Physiotherapy clinics, and patients sent home after ankle surgery or a long time in plaster, need a powered ankle trainer. It moves a relaxed foot slowly up and down about the ankle in half-hour sessions. It must suit either foot, with the patient sitting with it on the floor or lying with it on a bed. The centre of the ankle is taken as 75 mm above the sole.

Helpers carry it between rooms and wipe it clean. It must stand by itself when empty. The patient must be able to stop it from where they sit or lie, and to free the foot by hand without power. A controller fault must not leave it driving.

It is a middle-priced product. The maker is an ordinary equipment firm with sheet-metal, machining and assembly shops. Its suppliers offer moulding, casting, printing, sewing, coating, electronics and catalogue parts.

| Need | Target or limit |
|---|---|
| Yearly volume | 2,000 |
| Powered travel | 90°: 45° each way from sole square to shin |
| Torque at the ankle | 15 N m throughout; never above 25 N m |
| Top speed | 4 to 8°/s |
| Shin angle setting | 30° or more, in steps of 5° at most |
| Foot | to 100 mm wide; 225 mm of sole supported |
| Calf | to 110 mm wide |
| Carried load | foot 3 kg; resting leg 100 N |
| Proof load, ankle | 32 N m |
| Push on the calf support, stand held | 200 N, forward or back |
| Blow on a stop control | 200 N |
| Size, set for sitting or lying | 520 long, 280 wide, 460 mm high |
| Mass | 4 kg |
| Supply | medical adapter, 12 V 5 A, 5.5 × 2.1 mm plug; 35 W at most |
| Gaps that powered motion closes on a finger | 25 mm left |

## Design

**What the leg asks of the machine**

1. **The loads set the structure, because the power is small.** 15 N m at 5°/s (0.087 rad/s) is only 1.3 W. The hard cases are these:
   - A 200 N push at the cuff, 257 mm above the ankle, gives 51 N m.
   - The 32 N m proof torque equals 250 N at the ball of the foot, 128 mm forward.

**Four shells on one axis**

2. **Stand, drive box, calf shell and foot tray nest from outside to inside on the ankle axis.** The leg fills the middle, so each side has a short pivot pin instead of a through shaft. The tray is 112 mm wide between its liners, and the stand is 160 mm wide over its cheeks. The axis lies 74 mm above the foam under the sole.

3. **The shells are 3 mm 5052 aluminium, laser-cut, and bent or welded as each needs; base, shelf and gussets are 4 mm, and the heel plate is 5 mm.** Moulded shells would need several large tools, which 2,000 a year pays back slowly. They would also need deep ribs where pins and holes take point loads.

**Turning the foot without passing through the heel**

4. **A linear actuator pushes a lever at the heel.** A gearmotor on the axis would drive one tray wall only. It would stand out beyond one pivot, and it would need a brake unless a worm drove it. The actuator's 2 mm lead screw locks itself.

5. **The lever is 59 mm and the stroke 85 mm.** At the ends of travel the working arm falls to about 42 mm, so 450 N × 0.042 m = 19 N m. Lifting a 3 kg foot 80 mm ahead of the axis takes 2.4 N m of that. A 50 mm lever over the same 90° would fall to 50 × cos 45° = 35 mm, or 15.9 N m, which leaves too little. The rod runs at 5 mm/s, which gives 4.8°/s on the long arm and 6.9°/s on the short one.

6. **The linkage lies 44 mm to one side.** On the centre line the rod's surface would pass 42 − 8 = 34 mm behind the ankle, through the heel. Offset, it stays √(44² + 42²) − 8 = 53 mm from the middle of the ankle.

7. **Fork and anchor are cut from 6061 extrusion.** Each holds its 6 mm pin on both sides. The end plate behind the anchor is a channel, because its lips carry the bending from the offset thrust.

**Sitting, lying and the angle of the shin**

8. **The box tilts 59° between two locked positions.** Lying, its end comes down to within 2 mm of the bed. A knob on each side drives a 4.45 mm steel point into the box. The cuff push gives 51.4 N m / (2 × 0.044 m) = 584 N a side. At a lever of 2.75 mm this bends the point to 186 MPa, which is low for quenched and tempered 42CrMo4.

9. **Unlocked, the box must not drop.** A disc spring on each pivot presses an acetal ring on the cheek with 650 N. At a friction of 0.25 the two rings hold 2 × 650 × 0.25 × 0.01275 = 4.1 N m. Scatter in the stack can bring the force down to 420 N, which leaves 2.7 N m. The hanging weight is estimated at up to 1.9 N m.

10. **The calf shell is pinned, not clamped.** It has nine holes at 4.5° on a 78 mm radius, with a sprung pin on each side. A friction clamp at 91 mm would need 51 / (2 × 0.091 × 0.2) = 1,400 N a side. Finger torque of 1 N m on an M6 knob gives about 830 N, so it would slip.

11. **The ankle stop works against the shin.** A peg on each tray wall runs in a notch of the calf leg and lets the ankle go no further than 46.5° from neutral in any index hole. In its second nut the peg limits toe-up to 20°.

**Stopping when something fails**

12. **Torque is limited twice.** The controller backs off at 15 N m or less. A separate comparator cuts the motor at 1.66 A. With 450 N at 2 A that is 374 N, or 16 to 22 N m.

13. **Two stops cut the motor supply.** One is a latching button on the control case; the other is a key on the wired hand control. A watchdog also cuts it if the controller hangs or the key's lead breaks. Hook-and-loop straps free the foot.

14. **The control case sits low on a shelf beside the far cheek.** The shelf's feet stand beyond the stop button, so a blow goes into the floor. The power plug is of another family than the stop plug, so they cannot be swapped.

15. **No wire crosses to the tray or the calf shell.** The actuator cable and the index sensor's lead leave the box through one grommet and hang in a slack loop to the case.

**How it is made**

- Stand, box and tray: laser-cut, bent where needed, TIG-welded, then powder-coated. Bores that must line up are reamed after welding.
- Calf shell: one blank with two rolled corners.
- Pins, studs and spacers: turned.
- Bushes, friction rings, lock knobs and control case: moulded, the last two with draft.
- Foam and pads: die-cut. Webbing: hot-cut, which seals its edges, then sewn.
- Bought: actuator, disc springs, hand control, switches, sockets, feet and screws. The actuator is ordered at 176 mm between eyes and for a static load of 800 N, as the proof torque puts 770 N on its rod.

**Order of assembly**

1. Weld and coat the shells; press in bushes, friction rings and clinch parts.
2. Fit feet, case and board to the stand, and fork and liner to the tray.
3. Fit index pins, sensor and disc springs to the box.
4. Park the index pins, bring in the calf shell and tie it with the guide spacers.
5. Screw in the actuator on its anchor and pass both plugs out of the box.
6. Bring in the tray, push the pivot pins out from inside and pin the rod.
7. Bring the stand up over the pins from below and tighten the pivot screws.
8. Connect and close the lid; fit lock knobs, hand control and straps.

For service, two clips and pins free the actuator's ends, four screws free its anchor, and two screws open the control case.

**Check against the brief**

| Target | Verdict |
|---|---|
| 2,000 a year | not shown: no process needs more, but the hours of welding and assembly have to be worked out against what the shops can give |
| 90°, 45° each way | met lying, in the seventh index hole only; missed sitting, where the front holes are used: the first gives 18° toe down and 46.5° up |
| 15 N m, never above 25 | upper limit not shown: the cut-out comes at 22.1 N m on the longest arm, and the foot's weight can add up to 2.4, which leaves 0.5 for scatter in the thrust at 1.66 A; change 2 below must widen that. 15 N m throughout missed: on the shortest arm the cut-out comes at 15.6, less the motor's idle current, and lifting the foot takes up to 2.4 of it, which can leave 13.2 or less |
| 4 to 8°/s | met: 4.8 to 6.9 |
| Shin setting | met: 36° in 4.5° steps |
| Foot and calf | met, for either foot, as tray and calf shell leave the same room on both sides: 112 mm wide between the liners, 254 mm of sole, 125 mm at the calf; the soft pads over the instep stand 97 mm apart and must give a little |
| Foot 3 kg, leg 100 N | foot met: lifting it takes 2.4 N m of the 15.6 at the cut-out on the shortest arm; leg to be tested lying, where the trainer should stand 110 N in the cuff empty and 160 N with the foot in; missed sitting in the rear index holes, where about 30 N in the cuff tips the empty trainer in the seventh |
| 32 N m proof | to be tested: it puts 32 / 0.0417 = 770 N on the rod, above the 450 N that the actuator can push but below the 800 N static load it is ordered for |
| 200 N at the cuff | studs hold at 186 MPa, and so do the index pins: 51.4 / (2 × 0.078) = 329 N a side, at a lever of 4.1 mm, bends their 3.8 mm noses to 250 MPa, against a yield of about 900; whole stand to be tested |
| 200 N on a stop | lid holds: 200 × 18 × 38 / 56 = 2,443 N mm, on the 26 mm of metal beside the button's hole in that half of the lid, gives 63 MPa, against a yield of about 160; case, shelf and hand control to be tested |
| Size | met: 474 × 245 × 413 mm at most, without the loose hand control |
| 4 kg | met: 3.5 kg, estimated. Carrying isn't shown: the model has no handle, and where helpers grip it has to be worked out |
| 12 V, 35 W | met: 24 W for the motor and about 1 W for the electronics |
| 25 mm finger gaps | 28 mm at the rod and 29 mm under the toe; missed at the peg notches, which close fully in the 10 mm between box and tray walls; the rest to be tested. Run-on past a failed stop may leave about 20 mm under the toe and over the front foot screws |
| Stands when empty | met upright, but narrowly: it rights itself with an estimated 1.9 N m, which the rails of change 1 must raise |
| Half-hour sessions, wiping | to be tested: motor heat, foam and webbing |
| Stop in reach, foot freed by hand, no driving on after a fault | provided by the hand control, the straps and the watchdog; to be tested |
| Middle price | not costed |

Upright and empty, about 5 N backward at the cuff tips the trainer, which can't stay so. For now the foot goes in first, and the rear index holes are for lying.

These points stay open:
- The short actuator is a special order, which a supplier must still confirm.
- The guide spacer has only 0.8 mm of wall between thread and flat; the tightening torque that it bears has to be worked out before release.

**What I do next**

The model that follows still lacks these changes, and all four hold up its release:

1. Carry the rear feet back on rails beside the box, beyond the leg's load in the last index hole, so that sitting can use the seventh and its full travel. Rail length, mass and the tipping push have to be worked out.
2. Make the cut-out follow the lever arm, without the controller, to leave 15 + 2.4 = 17.4 N m at every angle. The controller's limit must allow for the foot too. The circuit has to be worked out.
3. Cap each peg notch over its mouth and its outer side, which the box leaves open in front. The cap goes on once the tray is in, and comes off to move the peg. How it is held where the box side hides the notch has to be worked out.
4. Make the cheeks and gussets 10 mm higher: 20 + 10 = 30 mm under the toe and over the front foot screws after run-on. This can only come with the rails, as the box end then hangs 2 + 10 = 12 mm above the bed and the leg would rock the trainer back onto it. The lying test must wait for both.

design.py (build123d, millimetres) builds the pieces and their assembly, and ends with product, the parts list, where each made piece names the folder of its shop programs. Its other words: bodies: what moves as one, the first standing still; joins: how the copies of a body hold; joints: a tree, each at 0 in the pose drawn; after: joints that move first; holds_by: the pair that keeps a setting, or hand, or load; stops: copies that meet at the end of a range; loops: pins that close a linkage; couples: gears, screws, belts and cables; springs: their two ends; cables: drawn only; order: each copy with the way it comes from, and how far; show: about six seconds of the product at work; comes_out: pulls right out; in_place: wound, tied or threaded where it sits; carries: the load of its use; yearly: how many are made in a year; spec: the ratings, loads, sizes and flows of such a product; turn: leaves its place by turning; drives: what moves each axis; tools: tool points with their payload; unit: two parts of one bought reducer or screw. Part 1 of 3:

FILE: design.py
"""Powered ankle trainer: a stand, a drive box, a calf shell and a foot tray, nested on one cross axis."""

import math

from build123d import *


# The four shells are drawn about the ankle axis, which is Y; the toe points to -X. Side outlines are
# corners (x, z) or (x, z, radius). Straps are paths round centres (x, y, radius), a left turn positive.
NEAR, FAR = -1, 1
SIDES = (NEAR, FAR)
SHEET, BEND_RADIUS = 3, 4
BEND = SHEET + BEND_RADIUS
AXIS_HEIGHT = 141
BOX_RISE, CALF_LEAN, TRAY_DROOP = 35, 9, 6

# Half widths over the outer faces. Each pivot pin draws its box side onto a friction ring; calf shell and tray float between flanges.
PLAY, END_PLAY, RING_GAP, PIVOT_FLANGE, ANKLE_FLANGE = 0.2, 0.6, 1.8, 3, 1.4
CALF_GAP, TRAY_GAP = PIVOT_FLANGE + END_PLAY, 2 * ANKLE_FLANGE + END_PLAY
STAND_HALF = 80
BOX_HALF = STAND_HALF - SHEET - RING_GAP
CALF_HALF = BOX_HALF - SHEET - CALF_GAP
TRAY_HALF = CALF_HALF - SHEET - TRAY_GAP

# Clearance holes, washers, chamfers and pilots
M3_CLEAR, M4_CLEAR, M5_CLEAR, M5_WASHER, M6_WASHER = 3.4, 4.5, 5.5, 1, 1.6
CLINCH_NUTS = {3: (4.2, 6.3, 1.5), 5: (6.4, 8.7, 2)}  # self-clinching nuts, by thread: hole, body and height
EDGE = 0.5  # the usual chamfer of turned pieces
OVERTRAVEL = 0.5  # degrees from a last hole to the stop behind it
M3_SINK, M4_SINK, TAPPING_PILOT, TAPPING_CLEAR = 6.72, 8.96, 2.3, 3.2  # the countersinks are those of ISO 10642

# Pivots
PIVOT_SEAT, ANKLE_SEAT, BUSH_WALL, BUSH_PRESS, BUSH_RIM = 19, 23, 1.5, 0.04, 3.5
BUSH_RIBS, RIB_RADIUS, RIB_PRESS, RAMP, RAMP_RISE = 12, 0.8, 0.36, 2, 0.7
# Tilt brake: a disc spring DIN 2093 C 31.5 lies greased in each pivot bush, under the pin's step. Pressed in by 0.65 it gives 650 N,
# and 420 to 720 N over the 0.35 by which the stack strays either way; the faces of the stack are masked from the coat
DISC_D, DISC_BORE, DISC_SHEET, DISC_FREE, DISC_FITTED, DISC_SEAT = 31.5, 16.3, 0.8, 1.85, 1.2, 1.2
BRAKE_D, RING_SLEEVE, RING_RIBS = 36, 1.6, 6  # the friction ring is pressed on the end of the pivot bush
PIVOT_D, ANKLE_D = (seat - 2 * BUSH_WALL - PLAY for seat in (PIVOT_SEAT, ANKLE_SEAT))
PIVOT_STEP, PIVOT_JOURNAL = RING_GAP + SHEET + DISC_SEAT + DISC_FITTED, STAND_HALF - TRAY_HALF + 1.5
SPIGOT_HOLE, SPIGOT_PLAY, SPIGOT_LENGTH = 9, 0.06, 2.7
PIVOT_THREAD, PIVOT_TAPPED, PIVOT_KEY, PIVOT_SOCKET = 6, 12, 5, 5

# Stand
FOOT_D, FOOT_HEIGHT, FOOT_RECESS, BASE_PLATE = 28, 5, 3.2, 4  # the feet reach both ends of the base plate
STAND_BOTTOM = FOOT_HEIGHT - AXIS_HEIGHT
STAND_FRONT, STAND_REAR, FOOT_INSET, FOOT_Y = -129, 102, 14, 56
FEET = [(x, side * FOOT_Y) for x in (STAND_FRONT + FOOT_INSET, STAND_REAR - FOOT_INSET) for side in SIDES]
CHEEK = [(STAND_FRONT, STAND_BOTTOM), (STAND_FRONT, -129, 30), (-122, -102, 34), (-44, -74, 66), (-21, -29, 51), (-24, 13, 42),
         (-12, 38, 19), (19, 31, 29), (68, -81, 69), (STAND_REAR, -109, 30), (STAND_REAR, STAND_BOTTOM)]
CHEEK_SLOTS = dict(foot=-117, lean=10, width=7, slots=[(-37.5, 12), (3, 46), (23, 61)])
CHEEK_DROP = ((-72.5, -118.5, 2), (-60.5, -116.5, 4))
CHEEK_STAR = dict(at=(-19, -101), radius=13, waist=0.58, turn=0)
CHEEK_LINES = ([(-121, -124), (-113, -109, 19), (-84, -99, 150), (-61.5, -89)], [(-56, -86.5), (-28, -69, 77), (-16, -30)])
CHEEK_LINE_WIDTH = 3

# Tilt lock: a knob in each cheek, whose point enters one of two holes in the box. It pins and doesn't squeeze, so the pivots stay free.
TILT, LOCK_RADIUS, LOCK_ANGLE, LOCK_HOLE = 59, 44, -42.5, 4.5
CLINCH_HOLE, STANDOFF = 8.7, 8  # self-clinching standoff M6, flush with the inside of the cheek
STUD_THREAD, STUD_PITCH, STUD_POINT_D, STUD_POINT, STUD_CONE = 6, 1, LOCK_HOLE - 0.05, 5, 1  # the cone draws the hole into line
STUD_REACH = STANDOFF + STAND_HALF - BOX_HALF + STUD_CONE / 2
STUD_COLLAR_D, STUD_COLLAR, STUD_HEAD_D, STUD_HEAD = 10, 1.5, 7, 10
STUD_RELIEF_D, STUD_RELIEF = 4.7, 1.6
KNOB_D, KNOB_LOBES, KNOB_HEIGHT, KNOB_GRIP, KNOB_HUB_D, KNOB_WALL = 24, 6, 12.5, 8, 11, 1.8
LOCK_TURNS = 5
# Two gussets end the tilt: upright a fin of each box side meets their front, and lying its lower edge their top
GUSSET_X, GUSSET_FOOT, GUSSET_TOP, GUSSET_HEIGHT, BEAD_ROOM = 34, 22, 12, 12, 5
FIN = [(22, -40, 8), (28, -123, 2), (GUSSET_X, -123), (GUSSET_X, -114), (48, -49, 6)]  # as it stands at the stop

# Drive box, with the web of its end plate square to X
WEB_OUT, WEB_TOP, WEB_BOTTOM, WEB_LIP = 231, -4, -52, 13
WEB_IN, WEB_MIDDLE, LIP_END = WEB_OUT - SHEET, (WEB_TOP + WEB_BOTTOM) / 2, WEB_OUT - WEB_LIP
BOX_SLOPE, SIDE_END = 17, WEB_OUT - BEND - 0.5
BOX_TONGUE = [(LIP_END, WEB_BOTTOM), (LIP_END, WEB_BOTTOM + SHEET), (WEB_IN, WEB_BOTTOM + SHEET, BEND_RADIUS),
              (WEB_IN, WEB_TOP - SHEET - PLAY, BEND_RADIUS), (SIDE_END, WEB_TOP - SHEET - PLAY)]
BOX_SIDE = [(SIDE_END, 15, 19), (197, 26, 43), (54, -17.5, 18), (23, 27, 21), (-1, 37, 22), (-19, 12, 28), (-25, -17, 25)]
BOX_KNEE = (39, -107.5, 33)
BOX_STAR = dict(at=(171, -29), radius=14.5, waist=0.5, turn=26)

# Calf shell, upright
CUFF_BACK, CUFF_RADIUS, CUFF_BOTTOM, CUFF_TOP = 37, 27, 187, 277
CUFF_START = CUFF_BACK - CUFF_RADIUS
CALF_FRONT = [(CUFF_START, CUFF_TOP), (-7, 275, 27), (-32, 212, 210), (-24, 88, 400), (-28, 22, 100), (-33, -12, 45)]
CALF_NOSE, CALF_LOBE = [(-19, -33, 10), (-22, -57, 4)], 90  # the two lobes just clear each other in the blank
# The notch under the cuff ends before the rolled corner
CALF_REAR = [(CALF_LOBE, 49, 60), (54, 105, 88), (18, 129, 37), (6.5, CUFF_BOTTOM, 2.5), (CUFF_START, CUFF_BOTTOM)]
CALF_SLOTS, CALF_SLOT_LENGTH, CALF_SLOT_WIDTH = [(-11, 57.5), (14.5, 55)], 46, 4.5
CALF_STAR = dict(at=(1, 110), radius=14.5, waist=0.5, turn=0)
CALF_HOLE, CALF_HOLE_D = (33, 33), 5
CUFF_SLOT_Z, CUFF_SLOT_LENGTH, STRAP_SLOT = 236, 52, 4
LINER, CALF_LINER_FRONT = 3, (-33, 198)  # from there its lower edge falls to that of the cuff
SCALE_SHEET, SCALE_ANGLE, SCALE_SPAN, SCALE_INNER, SCALE_OUTER, SCALE_EDGE_RADIUS = 0.8, 188, 90, 20, 30, 56
TICK_FROM, TICK_SHORT, TICK_LONG, TICK_WIDTH, ENGRAVING = 23, 3.5, 5.5, 0.3, 0.3

# Calf index: hole row, guide slot, pin and screw lie on true arcs about the axis
# Each leg has its pin, so that the shell doesn't twist
INDEX_RADIUS, INDEX_ANGLE, INDEX_HOLES, INDEX_HOLE = 78, 21, 9, 4
INDEX_PITCH, CALF_BACK = 4.5, 37  # a close pitch, so that the last hole comes before the cuff meets the box
GUIDE_RADIUS, GUIDE_ANGLE, GUIDE_END, GUIDE_SLOT = 91, 16, 60, 7
SPACER_D, SPACER_FLATS, SPACER_LENGTH = 9, GUIDE_SLOT - 2 * PLAY, CALF_GAP + SHEET + PLAY
SPACER_HEAD_D, SPACER_HEAD, SPACER_THREAD = 14, 2, 5
PLUNGER_D, PLUNGER_SEAT, PLUNGER_OUT, PLUNGER_END = 11, 9, 12.5, 2
PLUNGER_LIP_D, PLUNGER_LIP, PLUNGER_BORE, PLUNGER_EYE, PLUNGER_PLAY = 10.6, 1, 7, 4, 0.06
PIN_NOSE_D, PIN_NOSE, PIN_COLLAR, PIN_SHOULDER_D, PIN_TRAVEL = 3.8, SPACER_LENGTH - PLUNGER_LIP, 4, 5, 4.8
PIN_THREAD, PIN_THREAD_LENGTH, PIN_RELIEF_D, PIN_RELIEF = 3, 4.5, 2.3, 1.1
PIN_COLLAR_AT = -SHEET - PLUNGER_LIP
SPRING_WIRE, SPRING_D, SPRING_COILS, SPRING_FREE = 0.6, 6.5, 5, 14.5
SPRING_LENGTH = PLUNGER_OUT - PLUNGER_END - PIN_COLLAR_AT - PIN_COLLAR
PULL_D, PULL_RIM, PULL_HUB_D, PULL_HEIGHT, PULL_TAPPED, PULL_DRILLED = 16, 5, 10, 10, 5.4, 6.2
# Rest position: the knob's tongue lies in a slot of the body's crown; pulled and given a quarter turn, it stands on the crown
CROWN, CROWN_SLOT, REST_TURN = 4.4, 6, 90
TONGUE = CROWN_SLOT - 2 * PLAY

# Index sensor: a sprung pin in the far calf leg runs on a membrane potentiometer in the far box side.
# The pin is pressed in by 1.3 and has 1.1 left; the leg's play and the scatter take 0.9 at most
WIPER_RADIUS, WIPER_ANGLE, WIPER_D, WIPER_LENGTH, WIPER_COLLAR, WIPER_PIN, WIPER_STROKE = 60, 20, 5, 7, 2, 2.4, 2.4
MEMBRANE, MEMBRANE_AT = (12, 64, 0.5), (WIPER_RADIUS - 1.5, -5)  # its sizes; its place, outward and along, at the middle of the travel
SENSOR_LEAD = 2.2

# Ankle stop: a peg in each tray wall runs in a notch of the calf leg, and so holds against the shin in every index hole.
# Each peg is the head of a cap screw. Moved to its second nut, either one ends the toe-up travel at 20 degrees
ANKLE_LIMIT, GENTLE_LIMIT = 46.5, 20  # degrees from neutral
PEG_RADIUS, PEG_ANGLE, NOTCH_INNER, NOTCH_OUTER = 54, -50, 46, 60
PEG_THREAD, PEG_D, PEG_LENGTH, PEG_NUT_ROOM = 5, 8.5, 6, 9.5  # ISO 4762 M5
PEG_SEAT = CLINCH_NUTS[PEG_THREAD][0]

# Foot tray, level
TRAY_BOTTOM, TRAY_TOE, BALL_OF_FOOT = -80, -207, -128
HEEL, HEEL_PLATE, HEEL_TOP = 55, 5, -28
HEEL_FOAM_TOP, HEEL_HALF, HEEL_CORNER, LINER_END = -26, 52, 8, 43
TRAY_WALL = [(-204, -57, 12), (-28, -8, 5), (-21, 35, 6), (13, 22, 22)]
TRAY_HEEL, LINER_HEEL = [(40, -25, 12), (HEEL, -25, 3)], [(LINER_END, -30, 6)]  # they stay a finger clear of the rod
TRAY_SLOTS = dict(foot=-61.5, lean=6, width=5, slots=[(-161, 5), (-149.5, 8), (-115, 17.5), (-103.5, 21)])
TRAY_DROP = ((-181.5, -62, 2.2), (-173, -61, 3.2))
TRAY_STAR = dict(at=(-132.5, -57), radius=9.5, waist=0.52, turn=93)
BAND_SLANT, BAND_Z, BAND_XS = 13, -47.3, (-78, -11)
BAND_SLOTS = ((-17.5, 21), (-58, 19))  # from and to, along each slot from the middle of its band
LINER_BEND = 2 * LINER

# Straps and pads
WEBBING, FACED_WEBBING, PADDING = 1.5, 2, 4
FOOT_STRAP_WIDTH, CALF_STRAP_WIDTH, CALF_STRAP_Z = 30, 40, 232
SEAM_INSET, BAND_HEM = 3, 2  # from the edge to the seam, on straps and bands
STRAP_RIBS, RIB_PITCH, RIB_END = 15, 2.5, 60  # the calf strap is ribbed so many degrees round the near corner, up to its loop patch
PATCH_START = RIB_END + 2
FACING_LENGTH, FACING_PATCH, PATCH_CORNER = 54, (30, 26), 4  # the ribbed facing of its free end, and the seam round the hook patch there
BAND_DROP, BAND_END = 38, 23
BAND_HALF = TRAY_HALF - SHEET - LINER
STRAP_HALF = BAND_HALF - WEBBING
PAD_HALF = STRAP_HALF - FACED_WEBBING
# Each arch: the middle of its crest (x, z), its slant to the sole, the length of its legs and the depth of its cross seam; smooth and even
FOREFOOT_STRAP = dict(crest=(-73, 26), slant=-TRAY_DROOP, legs=64, seam=47)
ANKLE_STRAP = dict(crest=(-36, 30), slant=20, legs=74, seam=32)
FOREFOOT_PAD = dict(crest=(-83, -3), slant=BAND_SLANT, legs=40)
ANKLE_PAD = dict(crest=(-31, 18), slant=20, legs=54)
ARCH_RADIUS, PAD_WIDTH, PAD_HEM, TAPE_TURN = 30, 48, 5, 20  # the hook tape on a pad reaches so many degrees round its corners
LAP_TURN, LAP_END = 60, 3  # strap and tail each reach so many degrees round the other's corner, and so much further
CALF_SLACK, CALF_TUCK, CALF_STRAP_END = (0, -15, 28), (6, -54, -6), (-8, -46.5, 0)  # the empty strap's bow, long enough for a calf
RING_WIRE, RING_INSIDE, RING_BARS = 2.5, CALF_STRAP_WIDTH + 1, ((2.3, 50), (-19.8, 45.8))

# Linkage. It lies along the near side, behind the star, so that the rod passes beside the Achilles tendon, 52 or more from the middle of the ankle
ANCHOR_EYE, HEEL_EYE, LINKAGE_Y = (WEB_IN - 8, WEB_MIDDLE), (57, -16), NEAR * 44
LEVER_ARM = math.hypot(*HEEL_EYE)
EYE_D, EYE_WIDTH, EYE_RADIUS, FORK_GAP, FORK_WIDTH = 6, 12, 7, 12.5, 24
ANCHOR_LENGTH, ANCHOR_BRIDGE, ANCHOR_WINDOW, ANCHOR_CORNER, ANCHOR_THREAD, ANCHOR_SCREWS = 31, 7, 17, 2, 3, (9, 23)
FORK_EAR, FORK_THREAD = EYE_RADIUS, 4
FORK_THROAT, FORK_SCREWS, FORK_TAIL = 8.5, (21, 34), 40  # down from the eye
CLEVIS_D, CLEVIS_HEAD_D, CLEVIS_HEAD, CLEVIS_GRIP, CLEVIS_TIP = EYE_D - 0.05, 9, 2, FORK_WIDTH + 0.3, 2
CLIP_GROOVE_D, CLIP_GROOVE = 4, 0.75  # DIN 6799, size 4
TOE_DOWN, TOE_UP, EVEN_INDEX = 3, 87, 6 * INDEX_PITCH
ANKLE_TORQUE, PROOF_TORQUE, LEG_WEIGHT, HAND_FORCE = 15, 32, 100, 200  # N m, N m, N and N

# The bought actuator, ordered in a short build, from its rear eye along Z, with its motor toward +Y.
# Closed, it leaves 28 between its cap and the fork, which is room for a finger
CLOSED_LENGTH, STROKE, THRUST, ROD_SPEED = 176, 85, 450, 5
GEAR_BACK, GEAR_FRONT, GEAR_HEIGHT, GEAR_WALL, CABLE_BAY = 8, 25, 34, 2, 16  # the bay lies beyond the motor
GEAR_STAGES = ((0.6, 9, 36), (0.5, 12, 40), (0.5, 12, 36))  # module, pinion, wheel, from the screw to the motor
GEAR_PLANES = ((10.5, 15), (15.3, 18.8), (19.1, 22.6))
GEAR_SHAFTS = [sum(m * (pinion + wheel) / 2 for m, pinion, wheel in GEAR_STAGES[:k]) for k in range(4)]
MOTOR_Y, MOTOR_D, MOTOR_LENGTH, SHAFT_D = GEAR_SHAFTS[-1], 32, 56, 3
TUBE, TUBE_WALL, TUBE_END, CAP_END, CAP_SPIGOT = 28, 1.5, 136, 141, 4
SCREW_D, SCREW_LEAD, SCREW_JOURNAL, NUT_LENGTH, ROD_D, ROD_FLATS = 8, 2, 6, 16, 16, 9
GEAR_POSTS, POST_SEAT = [(0, y) for y in GEAR_SHAFTS[1:3]], 1  # the idlers' posts end so deep in the cover
THRUST_D, THRUST_WIDTH, THRUST_AT = 19, 6, 20  # ball bearing 626, which takes the screw's push and pull
THRUST_BOSS_D, THRUST_LIP_BORE, THRUST_LIP = 22, 16.5, 1
THRUST_END = THRUST_AT + THRUST_WIDTH
RUN_ON = 2  # the nut's room past each end of the stroke, for the motor to run down
NUT_CLOSED = THRUST_END + THRUST_LIP + RUN_ON
NUT_MIDDLE = NUT_CLOSED + NUT_LENGTH / 2
TRACK_BOARD, SWITCH_Y, BUTTON_HEIGHT, BUTTON_LENGTH = 1, -4, 5.4, 1.5
CAM_LENGTH, CAM_WIDTH, CAM_LIFT, CAM_ANGLE, CAM_PRESS = 7.5, 4, 0.8, 30, 0.6
SLIDER_Y, SLIDER_WIDTH, SLIDER_SHEET, SLIDER_BEND, SLIDER_ROOT, SLIDER_REACH, SLIDER_PRESS = 3.5, 3, 0.2, 1, 3, 10, 0.4
TUBE_PORTS, PORT_D, TIE_LENGTH = [(10, -10), (-13, 10)], 5.6, 20
MOTOR_HOLES = [(side * 11, side * 6) for side in SIDES]
TIE_SCREWS = TUBE_PORTS + [(x, MOTOR_Y + y) for x, y in MOTOR_HOLES]  # through cover and case, into tube and motor
OUTLET_AT, OUTLET_TURN, OUTLET_SLANT, OUTLET_LENGTH, OUTLET_HOLE, CABLE_D = (11, MOTOR_Y + CABLE_BAY + 14, 17), 70, 20, 10, 7.5, 4.5

# Control case, on a shelf beside the far cheek: low, forward and with its lid up, so that a blow on the stop button goes into the floor.
# Its places count from the middle of its rim, with X toward the toe
CASE_AT, CASE_LENGTH, CASE_WIDTH, CASE_DEPTH, CASE_WALL, CASE_CORNER, DRAFT = (-46, 114), 84, 56, 38, 3, 6, 1
SHELF_LENGTH, SHELF_REACH, SHELF_FOOT_D = 92, 32, 16  # it reaches so far beyond the middle of the case
SHELF_FEET = [(side * 37, 9 - SHELF_REACH) for side in SIDES]
LID = SHEET
CASE_THREAD, CASE_SCREWS = 3, [(side * 25, 0) for side in SIDES]
CASE_NUT_HOLE = CLINCH_NUTS[CASE_THREAD][0]
LID_POSTS, POST_D, POST_PILOT = [(side * 33, 0) for side in SIDES], 6, 8
JACK_AT, JACK_HOLE, SOCKET_AT, SOCKET_HOLE, SOCKET_NOSE = (-22, 2), 8.2, (-27, -14), 12.2, 8
ROCKER_AT, ROCKER_HOLE, STOP_AT, STOP_HOLE = (18, 16), (19.8, 13), (17, -10), 16.2
GROMMET_AT, GROMMET_SEAT, GROMMET_HOLE, LEAD_OFFSET = (-3, 13.5), (155, -52), 15, -4.8  # in the lid and in the far box side; the actuator's plug passes both
BOARD_X, BOARD_SIZE, BOARD_THICKNESS, BOARD_BOSS, BOARD_PILOT = 5, (48, 44), 1.6, 4, 5.5
BOARD_Z = CASE_WALL - CASE_DEPTH + BOARD_BOSS
BOARD_HOLES = [(a * 20, b * 18) for a in SIDES for b in SIDES]
PLUGS = {"power": (-2.7, 0, 2), "stop": (-3, -10, 2), "remote": (-11, -12, 6), "actuator": (-6, 13.5, 5), "index": (-15, 6, 3)}  # x, y, ways
PLUG_PITCH, PLUG_HEIGHT = 2.5, 9.8  # JST XH
INLET_PITCH, INLET_HEIGHT, INLET_PIN_HOLE = 3.96, 16.5, 1.7  # the power plug alone is a JST VH, so that it can't change places with the stop plug
PLUG_TOP, INLET_TOP = (BOARD_Z + BOARD_THICKNESS + height for height in (PLUG_HEIGHT, INLET_HEIGHT))
POWER_WIRE, SIGNAL_WIRE, LEAD_BEND, LUG_PITCH = 1.5, 1.2, 5, 7
INLET_WIRE, INLET_BEND = 1.8, 6  # AWG 20, for the VH's crimp contacts
HANDSET_AT, HANDSET, HANDSET_PLUG, HANDSET_LEAD = (10, 175), (120, 46, 18), 32, 4  # the hand control lies on the floor behind the stand

ON_BASE = (Align.CENTER, Align.CENTER, Align.MIN)
UNDER_TOP = (Align.CENTER, Align.CENTER, Align.MAX)
FLIP = Rot(180, 0, 0)


# ---------------------------------------------------------------- sketches


def polar(radius, angle):
    return radius * math.cos(math.radians(angle)), radius * math.sin(math.radians(angle))


def swung(corner, angle):
    """A corner, turned about the axis; it keeps its radius, if it has one."""
    x, y, _ = Vector(corner[:2]).rotate(Axis.Z, angle)
    return x, y, *corner[2:]


def rounded_line(corners, close=False):
    radii = [corner[2] if len(corner) > 2 else 0 for corner in corners]
    with BuildLine() as line:
        if any(radii):
            FilletPolyline([corner[:2] for corner in corners], radius=radii if close else radii[1:-1], close=close)
        else:
            Polyline(corners, close=close)
    return line.wire()


def filled(edges):
    face = Face(Wire(edges))
    return Sketch([face if face.normal_at().Z > 0 else -face])


def outline(corners):
    return filled(rounded_line(corners, close=True).edges())


def wrapped(path, offset=0):
    """The edges of a line that runs round the centres (x, y, radius), moved to its left by offset."""
    ways = [math.degrees(math.atan2(b[1] - a[1], b[0] - a[0]) - math.asin((b[2] - a[2]) / math.dist(a[:2], b[:2])))
            for a, b in zip(path, path[1:])]

    def on(centre, way):
        return Vector(centre[:2]) + Vector(polar(centre[2] - offset, way - 90))

    edges = []
    for k, way in enumerate(ways):
        if k:
            sense = math.copysign(1, path[k][2])
            sweep = sense * (sense * (way - ways[k - 1]) % 360)
            edges.append(Edge.make_three_point_arc(*(on(path[k], way - sweep * share) for share in (1, 0.5, 0))))
        edges.append(Edge.make_line(on(path[k], way), on(path[k + 1], way)))
    return edges


def strip(path, thickness, offset=0):
    """The section of a strap or a bent sheet about its middle line, or about a line that lies offset to the left of it."""
    left, right = wrapped(path, offset + thickness / 2), wrapped(path, offset - thickness / 2)
    return filled([*left, Edge.make_line(left[-1] @ 1, right[-1] @ 1), *right[::-1], Edge.make_line(right[0] @ 0, left[0] @ 0)])


def channel(half, back, rim, thickness=SHEET, radius=BEND):
    """A U by its outer sizes: its back lies at back, and its legs end at rim."""
    depth = abs(rim - back)
    with BuildSketch() as section:
        with Locations((0, rim + math.copysign(radius, rim - back))):
            RectangleRounded(2 * half, 2 * (depth + radius), radius)
            RectangleRounded(2 * (half - thickness), 2 * (depth + radius - thickness), radius - thickness, mode=Mode.SUBTRACT)
        with Locations((0, (back + rim) / 2)):
            Rectangle(2 * half, depth, mode=Mode.INTERSECT)
    return section.sketch


def star(at, radius, waist, turn):
    points = [polar(radius * (waist if k % 2 else 1), turn + 36 * k) for k in range(10)]
    return outline([(at[0] + x, at[1] + y) for x, y in points])


def graded_openings(row, drop, star_sizes):
    """A teardrop, a star and a row of leaning slots that stand on one line."""
    with BuildSketch() as openings:
        for x, length in row["slots"]:
            with Locations(Location((x, row["foot"]), 90 + row["lean"]) * Pos(length / 2, 0)):
                SlotCenterToCenter(length, row["width"])
        upper, lower = (wrapped([(x, y, side * radius) for x, y, radius in drop])[0] for side in SIDES)
        add(filled([upper, Edge.make_tangent_arc(upper @ 1, upper % 1, lower @ 1),
                    lower, Edge.make_tangent_arc(lower @ 0, -(lower % 0), upper @ 0)]))
        add(star(**star_sizes))
    return openings.sketch


def guide_slot():
    """An arc about the axis. Its lower end is square, and is the calf shell's forward stop."""
    start = GUIDE_ANGLE + CALF_LEAN - OVERTRAVEL
    with BuildSketch() as slot:
        SlotArc(Edge.make_circle(GUIDE_RADIUS, start_angle=start, end_angle=GUIDE_END + CALF_LEAN), GUIDE_SLOT)
        with Locations(Rot(0, 0, start) * Pos(GUIDE_RADIUS, 0)):
            Rectangle(GUIDE_SLOT, SPACER_D / 2, align=(Align.CENTER, Align.MAX))
    return slot.sketch


def wall(side, half, thickness=SHEET):
    """The plane from which the near or the far wall of a shell grows toward -Y."""
    return Plane.XZ.offset(half - thickness if side == NEAR else -half)


def walls(half, thickness=SHEET):
    return [wall(side, half, thickness) for side in SIDES]


def level(z):
    """The plane at z that faces down; its sketch has Y to the right and X up."""
    return Plane((0, 0, z), x_dir=(0, 1, 0), z_dir=(0, 0, -1))


def turned(profile):
    """A round body about Z through the corners (radius, z)."""
    with BuildPart() as part:
        with BuildSketch(Plane.XZ):
            add(outline(profile))
        revolve(axis=Axis.Z)
    return part.part


def ring(outside, bore, start, end):
    return turned([(bore / 2, start), (outside / 2, start), (outside / 2, end), (bore / 2, end)])


# ---------------------------------------------------------------- shells

LOCK_AT = polar(LOCK_RADIUS, LOCK_ANGLE)
LOCK_HOLES = [polar(LOCK_RADIUS, LOCK_ANGLE + tilt - BOX_RISE) for tilt in (0, TILT)]
PLUNGER_AT, GUIDE_AT = polar(INDEX_RADIUS, INDEX_ANGLE - BOX_RISE), polar(GUIDE_RADIUS, GUIDE_ANGLE - BOX_RISE)
INDEX_ROW = [polar(INDEX_RADIUS, INDEX_ANGLE + CALF_LEAN + k * INDEX_PITCH) for k in range(INDEX_HOLES)]
ANCHOR_HOLES = [(a * ANCHOR_SCREWS[0] / 2, b * ANCHOR_SCREWS[1] / 2) for a in SIDES for b in SIDES]
WEB_SCREWS = [(LINKAGE_Y + y, WEB_MIDDLE + z) for y, z in ANCHOR_HOLES]
HEEL_SCREWS = [(LINKAGE_Y, HEEL_EYE[1] - drop) for drop in FORK_SCREWS]
WIPER_AT = polar(WIPER_RADIUS, WIPER_ANGLE)
PEG_SEATS = [polar(PEG_RADIUS, PEG_ANGLE + limit - ANKLE_LIMIT) for limit in (ANKLE_LIMIT, GENTLE_LIMIT)]
# The two ends of the calf leg's notch are radial. With the sole square to the shin, the peg stands midway between them.
NOTCH_UP, NOTCH_DOWN = (PEG_ANGLE + side * (ANKLE_LIMIT + math.degrees(math.asin(PEG_D / 2 / PEG_RADIUS))) for side in SIDES)
CALF_NOTCH = [(*polar(NOTCH_OUTER, NOTCH_UP), 2), (*polar(NOTCH_INNER, NOTCH_UP), 6), (*polar(NOTCH_INNER, NOTCH_DOWN), 6),
              (CALF_LOBE, CALF_LOBE * math.tan(math.radians(NOTCH_DOWN)), 14)]


def make_base_plate():
    with BuildPart() as plate:
        with BuildSketch():
            with Locations(((STAND_FRONT + STAND_REAR) / 2, 0)):
                Rectangle(STAND_REAR - STAND_FRONT, 2 * (STAND_HALF - SHEET))
            with Locations(FEET):
                Circle(M4_CLEAR / 2, mode=Mode.SUBTRACT)
        extrude(amount=BASE_PLATE)
    return plate.part


def make_shelf():
    """Welded to the far cheek, level with the base plate. It carries the control case, on two feet of its own."""
    with BuildPart() as plate:
        with BuildSketch() as plan:
            with Locations((0, -SHELF_REACH)):
                Rectangle(SHELF_LENGTH, SHELF_REACH + CASE_AT[1] - STAND_HALF, align=(Align.CENTER, Align.MIN))
            fillet(plan.vertices().group_by(Axis.Y)[0], CASE_CORNER)
            with Locations(CASE_SCREWS):
                Circle(CASE_NUT_HOLE / 2, mode=Mode.SUBTRACT)
        extrude(amount=BASE_PLATE)
    return plate.part


def make_cheek():
    with BuildPart() as plate:
        with BuildSketch(Plane.XZ):
            add(outline(CHEEK))
            add(graded_openings(CHEEK_SLOTS, CHEEK_DROP, CHEEK_STAR), mode=Mode.SUBTRACT)
            for line in CHEEK_LINES:
                SlotArc(rounded_line(line), CHEEK_LINE_WIDTH, mode=Mode.SUBTRACT)
            with Locations(LOCK_AT):
                Circle(CLINCH_HOLE / 2, mode=Mode.SUBTRACT)
            Circle(SPIGOT_HOLE / 2, mode=Mode.SUBTRACT)
        extrude(amount=SHEET)
    return plate.part


def make_gusset():
    """It stands in the corner of base plate and cheek, and clears their bead."""
    with BuildPart() as plate:
        with BuildSketch():
            add(outline([(BEAD_ROOM, 0), (GUSSET_FOOT, 0), (GUSSET_FOOT, BEAD_ROOM), (GUSSET_TOP, GUSSET_HEIGHT, 3), (0, GUSSET_HEIGHT), (0, BEAD_ROOM)]))
        extrude(amount=BASE_PLATE)
    return plate.part


def make_box_side():
    with BuildPart() as plate:
        with BuildSketch(Plane.XZ):
            add(outline([*BOX_TONGUE, *BOX_SIDE, *(swung(corner, -BOX_RISE - OVERTRAVEL) for corner in FIN), BOX_KNEE]))
            add(star(**BOX_STAR), mode=Mode.SUBTRACT)
            Circle(PIVOT_SEAT / 2, mode=Mode.SUBTRACT)
            with Locations(LOCK_HOLES):
                Circle(LOCK_HOLE / 2, mode=Mode.SUBTRACT)
            with Locations(GUIDE_AT):
                Circle(M5_CLEAR / 2, mode=Mode.SUBTRACT)
            with Locations(PLUNGER_AT):
                Circle(PLUNGER_SEAT / 2, mode=Mode.SUBTRACT)
        extrude(amount=SHEET)
    return plate.part


def make_far_box_side():
    """It also lets both cables out to the control case."""
    with BuildPart() as plate:
        add(make_box_side())
        with BuildSketch(Plane.XZ), Locations(GROMMET_SEAT):
            Circle(GROMMET_HOLE / 2)
        extrude(amount=SHEET, mode=Mode.SUBTRACT)
    return plate.part


def make_end_plate():
    """A channel that takes the tongues of both box sides; its upper lip lies between them."""
    with BuildPart() as plate:
        with BuildSketch(Plane((0, 0, WEB_MIDDLE), x_dir=(0, 0, 1), z_dir=(0, 1, 0))):
            add(channel((WEB_TOP - WEB_BOTTOM) / 2, WEB_OUT, LIP_END))
        extrude(amount=BOX_HALF, both=True)
        with Locations([(SIDE_END, side * BOX_HALF, WEB_TOP) for side in SIDES]):
            Box(WEB_LIP, 2 * SHEET, 2 * SHEET, align=(Align.MAX, Align.CENTER, Align.CENTER), mode=Mode.SUBTRACT)
        # The anchor's screws lie flush in it
        with Locations(Plane.YZ.offset(WEB_OUT)), Locations(WEB_SCREWS):
            CounterSinkHole(M3_CLEAR / 2, M3_SINK / 2, SHEET, counter_sink_angle=90)
    return plate.part


def calf_side(rest):
    """The front edge and the strap slot, which shell and liner share, closed by the rest of the corners."""
    with BuildSketch() as side:
        add(outline(CALF_FRONT + rest))
        with Locations((0, CUFF_SLOT_Z)):
            SlotOverall(CUFF_SLOT_LENGTH, STRAP_SLOT, rotation=90, mode=Mode.SUBTRACT)
    return side.sketch


def make_calf_shell():
    with BuildPart() as shell:
        with BuildSketch(level(CUFF_TOP)):
            add(channel(CALF_HALF, CUFF_BACK, CUFF_START, radius=CUFF_RADIUS))
        extrude(amount=CUFF_TOP - CUFF_BOTTOM)
        with BuildSketch(*walls(CALF_HALF)):
            add(calf_side(CALF_NOSE + CALF_NOTCH + CALF_REAR))
            add(star(**CALF_STAR), mode=Mode.SUBTRACT)
            Circle(ANKLE_SEAT / 2, mode=Mode.SUBTRACT)
            with Locations(CALF_SLOTS):
                SlotCenterToCenter(CALF_SLOT_LENGTH, CALF_SLOT_WIDTH, rotation=90, mode=Mode.SUBTRACT)
            with Locations(CALF_HOLE):
                Circle(CALF_HOLE_D / 2, mode=Mode.SUBTRACT)
            with Locations(INDEX_ROW):
                Circle(INDEX_HOLE / 2, mode=Mode.SUBTRACT)
            add(guide_slot(), mode=Mode.SUBTRACT)
        extrude(amount=SHEET)
        with BuildSketch(wall(FAR, CALF_HALF)), Locations(WIPER_AT):
            Circle(WIPER_D / 2)
        extrude(amount=SHEET, mode=Mode.SUBTRACT)
    return shell.part


def make_calf_liner():
    with BuildPart() as liner:
        with BuildSketch(level(CUFF_TOP)):
            add(channel(CALF_HALF - SHEET, CUFF_BACK - SHEET, CUFF_START, LINER, CUFF_RADIUS - SHEET))
        extrude(amount=CUFF_TOP - CUFF_BOTTOM)
        with BuildSketch(*walls(CALF_HALF - SHEET, LINER)) as side:
            add(calf_side([*CALF_NOSE, (CUFF_START, 0)]))
            add(outline([CALF_LINER_FRONT, (CUFF_START, CUFF_BOTTOM), (CUFF_START, CUFF_TOP + 1), (CALF_LINER_FRONT[0], CUFF_TOP + 1)]), mode=Mode.INTERSECT)
            fillet(side.vertices().sort_by_distance(CALF_LINER_FRONT)[0], LINER_BEND)
        extrude(amount=LINER)
    return liner.part


def tray_section(inset, thickness, radius, heel, peg_hole):
    """Floor and side walls: the tray itself, or the liner that lies inset in it."""
    half, bottom, end = TRAY_HALF - inset, TRAY_BOTTOM + inset, heel[-1][0]
    with BuildPart() as part:
        with BuildSketch(Plane.YZ.offset(TRAY_TOE)):
            add(channel(half, bottom, bottom + radius, thickness, radius))
        extrude(amount=end - TRAY_TOE)
        with BuildSketch(*walls(half, thickness)):
            add(outline([(TRAY_TOE, bottom + radius), *TRAY_WALL, *heel, (end, bottom + radius)]))
            add(graded_openings(TRAY_SLOTS, TRAY_DROP, TRAY_STAR), mode=Mode.SUBTRACT)
            Circle(ANKLE_SEAT / 2, mode=Mode.SUBTRACT)
            with Locations(PEG_SEATS):
                Circle(peg_hole / 2, mode=Mode.SUBTRACT)
            for x, (start, end) in zip(BAND_XS, BAND_SLOTS):
                with Locations(Location((x, BAND_Z), BAND_SLANT) * Pos((start + end) / 2, 0)):
                    SlotOverall(end - start, STRAP_SLOT, mode=Mode.SUBTRACT)
        extrude(amount=thickness)
    return part.part


def make_foot_tray():
    return tray_section(0, SHEET, BEND, TRAY_HEEL, PEG_SEAT)


def make_heel_plate():
    """Welded into the end of the tray: it backs the heel, and carries the fork's load to floor and walls."""
    half, floor = TRAY_HALF - SHEET, TRAY_BOTTOM + SHEET
    with BuildPart() as plate:
        with BuildSketch(Plane.YZ.offset(HEEL - HEEL_PLATE)):
            add(outline([(-half, floor, BEND_RADIUS), (half, floor, BEND_RADIUS), (half, HEEL_TOP), (-half, HEEL_TOP)]))
        extrude(amount=HEEL_PLATE)
        with Locations([Pos(HEEL - HEEL_PLATE, y, z) * Rot(0, -90, 0) for y, z in HEEL_SCREWS]):
            CounterSinkHole(M4_CLEAR / 2, M4_SINK / 2, HEEL_PLATE, counter_sink_angle=90)
    return plate.part


def make_foot_liner():
    floor, heel = TRAY_BOTTOM + SHEET, HEEL - HEEL_PLATE
    with BuildPart() as liner:
        with BuildSketch(Plane.XZ):
            add(strip([(LINER_END, floor + LINER / 2, 0), (heel - LINER_BEND, floor + LINER_BEND, LINER_BEND - LINER / 2),
                       (heel - LINER / 2, HEEL_FOAM_TOP, 0)], LINER))
        extrude(amount=HEEL_HALF, both=True)
        fillet(liner.edges().filter_by(Axis.X).group_by(Axis.Z)[-1], HEEL_CORNER)
        add(tray_section(SHEET, LINER, LINER_BEND, LINER_HEEL, PEG_NUT_ROOM))
    return liner.part


def scale_ticks():
    """Angle and length of each tick: one for each index step, and a long one for every other."""
    count = round(SCALE_SPAN / 2 / INDEX_PITCH) - 2
    return [(k * INDEX_PITCH, TICK_SHORT if k % 2 else TICK_LONG) for k in range(-count, count + 1)]


def make_angle_scale():
    with BuildPart() as scale_plate:
        with BuildSketch():
            with Locations((SCALE_OUTER - SCALE_EDGE_RADIUS, 0)):
                Circle(SCALE_EDGE_RADIUS)
            Circle(SCALE_INNER, mode=Mode.SUBTRACT)
            add(outline([(0, 0), *(polar(SCALE_EDGE_RADIUS, side * SCALE_SPAN / 2) for side in SIDES)]), mode=Mode.INTERSECT)
        extrude(amount=SCALE_SHEET)
        with BuildSketch(Plane.XY.offset(SCALE_SHEET)):
            for angle, length in scale_ticks():
                with Locations(Rot(0, 0, angle) * Pos(TICK_FROM + length / 2, 0)):
                    Rectangle(length, TICK_WIDTH)
        extrude(amount=-ENGRAVING, mode=Mode.SUBTRACT)
    return scale_plate.part


# ---------------------------------------------------------------- straps


def seam_planes(width, inset):
    return [Plane.YZ.offset(side * (width / 2 - inset)) for side in SIDES]


def make_sole_band():
    """Hemmed loop tape that passes under the sole and in through both wall slots."""
    turn, low = 1.5 * WEBBING, 4 * WEBBING
    outside, inside = TRAY_HALF + WEBBING / 2 + 0.1, BAND_HALF - WEBBING / 2
    half = [(outside - low, low - BAND_DROP, low), (outside - turn, -turn, turn), (inside + turn, turn, -turn), (inside, BAND_END, 0)]
    path = [(-y, z, radius) for y, z, radius in half[::-1]] + half
    with BuildPart() as band:
        with BuildSketch(Plane.YZ):
            add(strip(path, WEBBING))
        extrude(amount=FOOT_STRAP_WIDTH / 2, both=True)
        with BuildSketch(*seam_planes(FOOT_STRAP_WIDTH, BAND_HEM)):
            add(strip(path, 2 * ENGRAVING, -WEBBING / 2))
        extrude(amount=TICK_WIDTH / 2, both=True, mode=Mode.SUBTRACT)
    return band.part


def arch_path(side, depth, legs):
    """The line at a depth under the crest: up the leg on this side, over the instep, and into the other corner."""
    across = STRAP_HALF - ARCH_RADIUS
    own, other = (ARCH_RADIUS, ARCH_RADIUS + FACED_WEBBING)[::-side]
    tip = Vector(across, -other) + Vector(polar(other - depth, 90 - LAP_TURN)) + Vector(polar(LAP_END, -LAP_TURN))
    path = [(depth - across - own, -legs, 0), (-across, -own, depth - own), (across, -other, depth - other), (tip.X, tip.Y, 0)]
    return [(-side * y, z, -side * radius) for y, z, radius in path]


def instep_strap(legs, seam):
    """Faced webbing with a seam along each edge and one across its near leg; hook tape on its underside closes it on its tail."""
    with BuildPart() as strap:
        with BuildSketch(Plane.YZ):
            add(strip(arch_path(NEAR, FACED_WEBBING / 2, legs), FACED_WEBBING))
        extrude(amount=FOOT_STRAP_WIDTH / 2, both=True)
        with BuildSketch(*seam_planes(FOOT_STRAP_WIDTH, SEAM_INSET)):
            add(strip(arch_path(NEAR, 0, legs), 2 * ENGRAVING))
        extrude(amount=TICK_WIDTH / 2, both=True, mode=Mode.SUBTRACT)
        with Locations((0, -STRAP_HALF, -seam)):
            Box(FOOT_STRAP_WIDTH - 2 * SEAM_INSET, 2 * ENGRAVING, TICK_WIDTH, mode=Mode.SUBTRACT)
    return strap.part


def instep_tail(legs):
    """Loop-faced webbing that comes from the far side and lies under the strap."""
    with BuildPart() as tail:
        with BuildSketch(Plane.YZ):
            add(strip(arch_path(FAR, 1.5 * FACED_WEBBING, legs), FACED_WEBBING))
        extrude(amount=FOOT_STRAP_WIDTH / 2, both=True)
    return tail.part


def make_forefoot_strap():
    return instep_strap(FOREFOOT_STRAP["legs"], FOREFOOT_STRAP["seam"])


def make_ankle_strap():
    return instep_strap(ANKLE_STRAP["legs"], ANKLE_STRAP["seam"])


def make_forefoot_tail():
    return instep_tail(FOREFOOT_STRAP["legs"])


def make_ankle_tail():
    return instep_tail(ANKLE_STRAP["legs"])


def instep_pad(legs):
    """Spacer fabric, whose bound edges show beside its hook tape."""
    with BuildPart() as pad:
        with BuildSketch(Plane.YZ):
            add(channel(PAD_HALF, 0, -legs, PADDING, ARCH_RADIUS))
        extrude(amount=PAD_WIDTH / 2, both=True)
        fillet(pad.edges().filter_by(Axis.Y).group_by(Axis.Z)[0], PAD_HEM - 1)
    return pad.part


def make_forefoot_pad():
    return instep_pad(FOREFOOT_PAD["legs"])


def make_ankle_pad():
    return instep_pad(ANKLE_PAD["legs"])


def make_pad_tape():
    """Hook tape on the crest of a pad, by which the pad clings under its strap."""
    across, radius = PAD_HALF - ARCH_RADIUS, ARCH_RADIUS + WEBBING / 2
    tip = Vector(across, -ARCH_RADIUS) + Vector(polar(radius, 90 - TAPE_TURN)) + Vector(polar(LAP_END, -TAPE_TURN))
    with BuildPart() as tape:
        with BuildSketch(Plane.YZ):
            add(strip([(-tip.X, tip.Y, 0), *((side * across, -ARCH_RADIUS, -radius) for side in SIDES), (tip.X, tip.Y, 0)], WEBBING))
        extrude(amount=PAD_WIDTH / 2 - PAD_HEM - EDGE, both=True)
    return tape.part


CUFF_CORNERS = [(CUFF_START, side * (CALF_HALF - CUFF_RADIUS), -CUFF_RADIUS - WEBBING / 2) for side in (FAR, NEAR)]
RIB_LEVELS = [(k - (STRAP_RIBS - 1) / 2) * RIB_PITCH for k in range(STRAP_RIBS)]
PATCH_LEVELS = [RIB_LEVELS[0], RIB_LEVELS[-1]]


def rib_path():
    """The ribbed length of the calf strap: from the far side round the back of the cuff."""
    x, y, radius = CUFF_CORNERS[1]
    end = Vector(x, y) + Vector(polar(-radius, -RIB_END)) + Vector(polar(EDGE, -RIB_END - 90))
    return [(CUFF_START / 2, CALF_HALF + WEBBING / 2, 0), *CUFF_CORNERS, (end.X, end.Y, 0)]


def patch_path():
    """The length of the calf strap that its loop patch covers: on round the near corner, toward the slot."""
    x, y, radius = CUFF_CORNERS[1]
    start = Vector(x, y) + Vector(polar(-radius, -PATCH_START)) + Vector(polar(EDGE, 90 - PATCH_START))
    return [(start.X, start.Y, 0), CUFF_CORNERS[1], (CUFF_START / 2, -CALF_HALF - WEBBING / 2, 0)]


def calf_strap_path():
    """From the ring out through the far slot, round the cuff, in through the near slot, through the ring and back on itself."""
    turn, bar, outside = 1.5 * WEBBING, (RING_WIRE + WEBBING) / 2 + 0.3, CALF_HALF + WEBBING / 2
    *bow, slack = CALF_SLACK
    return [(WEBBING + 0.05, CALF_HALF - 2 * SHEET, 0), (*RING_BARS[0], -bar), (turn, outside - turn, -turn), *CUFF_CORNERS,
            (turn, turn - outside, -turn), CALF_TUCK, CALF_SLACK, (*RING_BARS[1], bar), (*bow, WEBBING + 0.1 - slack), CALF_STRAP_END]

def make_calf_strap():
    start, *_, end = wrapped(patch_path(), WEBBING / 2)
    with BuildPart() as strap:
        with BuildSketch():
            add(strip(calf_strap_path(), WEBBING))
        extrude(amount=CALF_STRAP_WIDTH / 2, both=True)
        for path, levels in ((rib_path(), RIB_LEVELS), (patch_path(), PATCH_LEVELS)):
            with BuildSketch(*(Plane.XY.offset(z) for z in levels)):
                add(strip(path, 2 * ENGRAVING, WEBBING / 2))
            extrude(amount=TICK_WIDTH / 2, both=True, mode=Mode.SUBTRACT)
        with Locations(Location(start @ 0, -PATCH_START), Location(end @ 1, 90)):
            Box(2 * ENGRAVING, TICK_WIDTH, PATCH_LEVELS[1] - PATCH_LEVELS[0] + TICK_WIDTH, mode=Mode.SUBTRACT)
    return strap.part


def facing_lines():
    """The ribs of the facing, which end short of the hook patch, and the seam round that patch."""
    length, width = FACING_PATCH
    right = FACING_LENGTH / 2 - SEAM_INSET
    left = right - length
    ribs = [((-right, y), (right if abs(y) > width / 2 + 1 else left - 1, y)) for y in RIB_LEVELS]
    half = [(left, width / 2 - PATCH_CORNER), (left + PATCH_CORNER, width / 2), (right - PATCH_CORNER, width / 2), (right, width / 2 - PATCH_CORNER)]
    seam = half + [(x, -y) for x, y in half[::-1]]
    return ribs + list(zip(seam, seam[1:] + seam[:1]))


def make_strap_facing():
    with BuildPart() as facing:
        Box(FACING_LENGTH, CALF_STRAP_WIDTH, WEBBING, align=ON_BASE)
        with BuildSketch(Plane.XY.offset(WEBBING)):
            for start, end in facing_lines():
                SlotCenterPoint((Vector(start) + Vector(end)) / 2, end, TICK_WIDTH)
        extrude(amount=-ENGRAVING, mode=Mode.SUBTRACT)
    return facing.part


def make_strap_ring():
    with BuildPart() as loop:
        with BuildSketch(mode=Mode.PRIVATE) as middle:
            RectangleRounded(math.dist(*RING_BARS), RING_INSIDE + RING_WIRE, RING_WIRE)
        with BuildSketch(Plane.XZ), Locations((math.dist(*RING_BARS) / 2, 0)):
            Circle(RING_WIRE / 2)
        sweep(path=middle.wire())
    return loop.part


# ---------------------------------------------------------------- pivots


def flanged_bush(seat, length, flange):
    """Crush ribs grip its seat. The corners of its flange run from the rim inward; a ramp there leads the next shell in."""
    bore, outside = seat / 2 - BUSH_WALL, (seat + BUSH_PRESS) / 2
    with BuildPart() as bush:
        add(turned([(bore, 0.3 - length), (bore + 0.3, -length), (outside - 0.3, -length), (outside, EDGE - length), (outside, 0), (flange[0][0], 0),
                    *flange, (bore + 0.3, flange[-1][1]), (bore, flange[-1][1] - 0.3)]))
        with PolarLocations((seat + RIB_PRESS) / 2 - RIB_RADIUS, BUSH_RIBS, 180 / BUSH_RIBS):
            Cylinder(RIB_RADIUS, SHEET - 1.5 * EDGE, align=UNDER_TOP)
    return bush.part


def make_pivot_bush():
    """Its flange is a cup that centres the disc spring, and is deep enough to take it free."""
    rim, cup = BRAKE_D / 2, DISC_D / 2 + PLAY
    return flanged_bush(PIVOT_SEAT, SHEET + RING_SLEEVE, [(rim, PIVOT_FLANGE - RAMP_RISE), (rim - RAMP / 2, PIVOT_FLANGE), (cup + 0.1, PIVOT_FLANGE), (cup, DISC_SEAT)])


def make_ankle_bush():
    rim = ANKLE_SEAT / 2 + BUSH_RIM
    return flanged_bush(ANKLE_SEAT, SHEET, [(rim, ANKLE_FLANGE - RAMP_RISE), (rim - RAMP, ANKLE_FLANGE)])


def make_friction_ring():
    """It lies on the box side, at z = 0, and rubs on the cheek. Crush ribs keep it on the pivot bush, and its ramp leads the cheek over it."""
    bore, rim = PIVOT_SEAT / 2, BRAKE_D / 2
    with BuildPart() as washer:
        add(turned([(bore, 0), (rim, 0), (rim, RING_GAP - RAMP_RISE), (rim - RAMP, RING_GAP), (bore, RING_GAP)]))
        with PolarLocations((PIVOT_SEAT - RIB_PRESS) / 2 + RIB_RADIUS, RING_RIBS):
            Cylinder(RIB_RADIUS, RING_GAP, align=ON_BASE)
    return washer.part


def make_disc_spring():
    """As fitted: its rim lies at z = 0."""
    return turned([(DISC_D / 2, 0), (DISC_D / 2, DISC_SHEET), (DISC_BORE / 2, DISC_FITTED), (DISC_BORE / 2, DISC_FITTED - DISC_SHEET)])


def pivot_pin_blank():
    """Its shoulder lies at z = 0, on bare metal of the cheek. Its step bears on the disc spring, and so presses the friction ring."""
    ankle, pivot, spigot, core, thread = ANKLE_D / 2, PIVOT_D / 2, (SPIGOT_HOLE - SPIGOT_PLAY) / 2, (PIVOT_THREAD - 1) / 2, PIVOT_THREAD / 2
    back, tapped = -PIVOT_JOURNAL, SPIGOT_LENGTH - PIVOT_TAPPED
    return turned([(core, back), (ankle - EDGE, back), (ankle, back + EDGE), (ankle, -PIVOT_STEP - EDGE), (ankle - EDGE, -PIVOT_STEP), (pivot, -PIVOT_STEP),
                   (pivot, -0.4), (pivot - 0.4, 0), (spigot, 0), (spigot, SPIGOT_LENGTH - EDGE), (spigot - EDGE, SPIGOT_LENGTH),
                   (thread, SPIGOT_LENGTH), (thread, tapped), (core, tapped)])


def make_pivot_pin():
    """A key in its inner end holds it while its screw is tightened."""
    return keyed(pivot_pin_blank(), PIVOT_KEY, PIVOT_SOCKET - PIVOT_JOURNAL, PIVOT_SOCKET)


def tapped_hole(thread, pitch, tapped, drilled):
    """The room of a blind tapped hole under z = 0, with the point of its drill."""
    core = (thread - pitch) / 2
    return turned([(0, 0), (thread / 2, 0), (thread / 2, -tapped), (core, -tapped), (core, -drilled), (0, -drilled - 0.6 * core)])


# ---------------------------------------------------------------- tilt lock and calf index


def make_lock_stud():
    """Its collar seats on the standoff at z = 0; the knurled head lies in the knob."""
    thread, point, relief, top = STUD_THREAD / 2, STUD_POINT_D / 2, STUD_RELIEF_D / 2, STUD_COLLAR + STUD_HEAD
    end = STUD_POINT - STUD_REACH
    return turned([(0, -STUD_REACH), (point - STUD_CONE, -STUD_REACH), (point, STUD_CONE - STUD_REACH), (point, end),
                   (thread, end + thread - point), (thread, -STUD_RELIEF), (relief, -STUD_RELIEF), (relief, 0), (STUD_COLLAR_D / 2, 0),
                   (STUD_COLLAR_D / 2, STUD_COLLAR), (STUD_HEAD_D / 2, STUD_COLLAR), (STUD_HEAD_D / 2, top), (0, top)])


def lobed(inset, height):
    """The grip, or the room inset within it, narrowing upward."""
    with BuildPart() as grip:
        with BuildSketch() as lobes:
            Circle(KNOB_D / 2 - inset)
            with PolarLocations(KNOB_D / 2 + 3, KNOB_LOBES, 180 / KNOB_LOBES):
                Circle(5 + inset, mode=Mode.SUBTRACT)
            fillet(lobes.vertices(), 2.5 - inset)
        extrude(amount=height)
        draft(grip.faces().filter_by(GeomType.CYLINDER), Plane.XY, DRAFT)
    return grip.part


def make_lock_knob():
    """A lobed grip, cored out from below; z = 0 lies on the collar of its stud."""
    skirt = KNOB_HEIGHT - KNOB_GRIP
    with BuildPart() as knob:
        with Locations((0, 0, skirt)):
            add(lobed(0, KNOB_GRIP))
            fillet(knob.edges().group_by(Axis.Z)[-1], 1.2)
            add(lobed(KNOB_WALL, STUD_HEAD - skirt), mode=Mode.SUBTRACT)
        Cone(KNOB_HUB_D / 2, KNOB_HUB_D / 2 + STUD_HEAD * math.tan(math.radians(DRAFT)), STUD_HEAD, align=ON_BASE)
        fillet(knob.edges().filter_by(Plane.XY).filter_by_position(Axis.Z, STUD_HEAD, STUD_HEAD), 0.5)
        Cylinder(STUD_HEAD_D / 2, STUD_HEAD, align=ON_BASE, mode=Mode.SUBTRACT)
    return knob.part


def index_barrel(back):
    """Its shoulder lies on the outer face of the box side, at z = 0, and its shank ends at back."""
    shank, barrel, bore, floor = (PLUNGER_SEAT - PLUNGER_PLAY) / 2, PLUNGER_D / 2, PLUNGER_BORE / 2, PLUNGER_OUT - PLUNGER_END
    top = PLUNGER_OUT + CROWN
    return turned([(bore, back), (shank, back), (shank, 0), (barrel, 0), (barrel, top - EDGE), (barrel - EDGE, top),
                   (PLUNGER_EYE / 2, top), (PLUNGER_EYE / 2, floor), (bore, floor)])


def index_blank(back):
    with BuildPart() as body:
        add(index_barrel(back))
        with Locations((0, 0, PLUNGER_OUT)):
            Box(CROWN_SLOT, PLUNGER_D, CROWN, align=ON_BASE, mode=Mode.SUBTRACT)
    return body.part


def make_index_body():
    """The end of its shank is riveted over, inside the box side."""
    with BuildPart() as body:
        add(index_blank(-SHEET))
        add(ring(PLUNGER_LIP_D, PLUNGER_BORE, -SHEET - PLUNGER_LIP, -SHEET))
    return body.part


def make_index_pin():
    nose, collar, stem, thread = PIN_NOSE_D / 2, (PLUNGER_BORE - PLUNGER_PLAY) / 2, (PLUNGER_EYE - PLUNGER_PLAY) / 2, PIN_THREAD / 2
    tip, seat, shoulder = PIN_COLLAR_AT - PIN_NOSE, PIN_COLLAR_AT + PIN_COLLAR, PLUNGER_OUT - PLUNGER_END - PIN_TRAVEL
    top = PLUNGER_OUT + PIN_THREAD_LENGTH
    return turned([(0, tip), (nose - 0.4, tip), (nose, tip + 0.4), (nose, PIN_COLLAR_AT), (collar, PIN_COLLAR_AT), (collar, seat - 0.3), (collar - 0.3, seat),
                   (PIN_SHOULDER_D / 2, seat), (PIN_SHOULDER_D / 2, shoulder), (stem, shoulder), (stem, PLUNGER_OUT), (PIN_RELIEF_D / 2, PLUNGER_OUT),
                   (PIN_RELIEF_D / 2, PLUNGER_OUT + PIN_RELIEF), (thread, PLUNGER_OUT + PIN_RELIEF), (thread, top - 0.4), (thread - 0.4, top), (0, top)])


def make_index_spring():
    return ring(SPRING_D, SPRING_D - 2 * SPRING_WIRE, 0, SPRING_LENGTH)


def with_flats(body, across, start, length):
    """A round body with two flats, which face X and run from start along Z."""
    with BuildPart() as part:
        add(body)
        with Locations([(side * across, 0, start) for side in SIDES]):
            Box(across, 3 * across, length, align=ON_BASE, mode=Mode.SUBTRACT)
    return part.part


def index_knob_blank():
    rim, hub, under = PULL_D / 2, PULL_HUB_D / 2, PULL_HEIGHT - PULL_RIM
    with BuildPart() as knob:
        add(turned([(0, 0), (hub, 0), (hub, under), (rim - EDGE, under), (rim, under + EDGE), (rim, PULL_HEIGHT - EDGE),
                    (rim - EDGE, PULL_HEIGHT), (0, PULL_HEIGHT)]))
        add(tapped_hole(PIN_THREAD, 0.5, PULL_TAPPED, PULL_DRILLED).rotate(Axis.X, 180), mode=Mode.SUBTRACT)
    return knob.part


def make_index_knob():
    """A knurled disc on a flat tongue, screwed against the shoulder of the index pin."""
    return with_flats(index_knob_blank(), TONGUE, 0, PULL_HEIGHT - PULL_RIM)


def guide_spacer_blank():
    bore, sleeve, head, back = SPACER_THREAD / 2, SPACER_D / 2, SPACER_HEAD_D / 2, -SPACER_LENGTH - SPACER_HEAD
    return turned([(bore, 0), (bore, back), (head - EDGE, back), (head, back + EDGE), (head, -SPACER_LENGTH), (sleeve, -SPACER_LENGTH),
                   (sleeve, -0.3), (sleeve - 0.3, 0)])


def make_guide_spacer():
    """A shoulder nut, put through the slot from within and screwed to the box side at z = 0. Its flats run in the slot, and its head keeps the lobe."""
    return with_flats(guide_spacer_blank(), SPACER_FLATS, -SPACER_LENGTH, SPACER_LENGTH)


# ---------------------------------------------------------------- linkage

FORK_BASE = HEEL - HEEL_EYE[0]
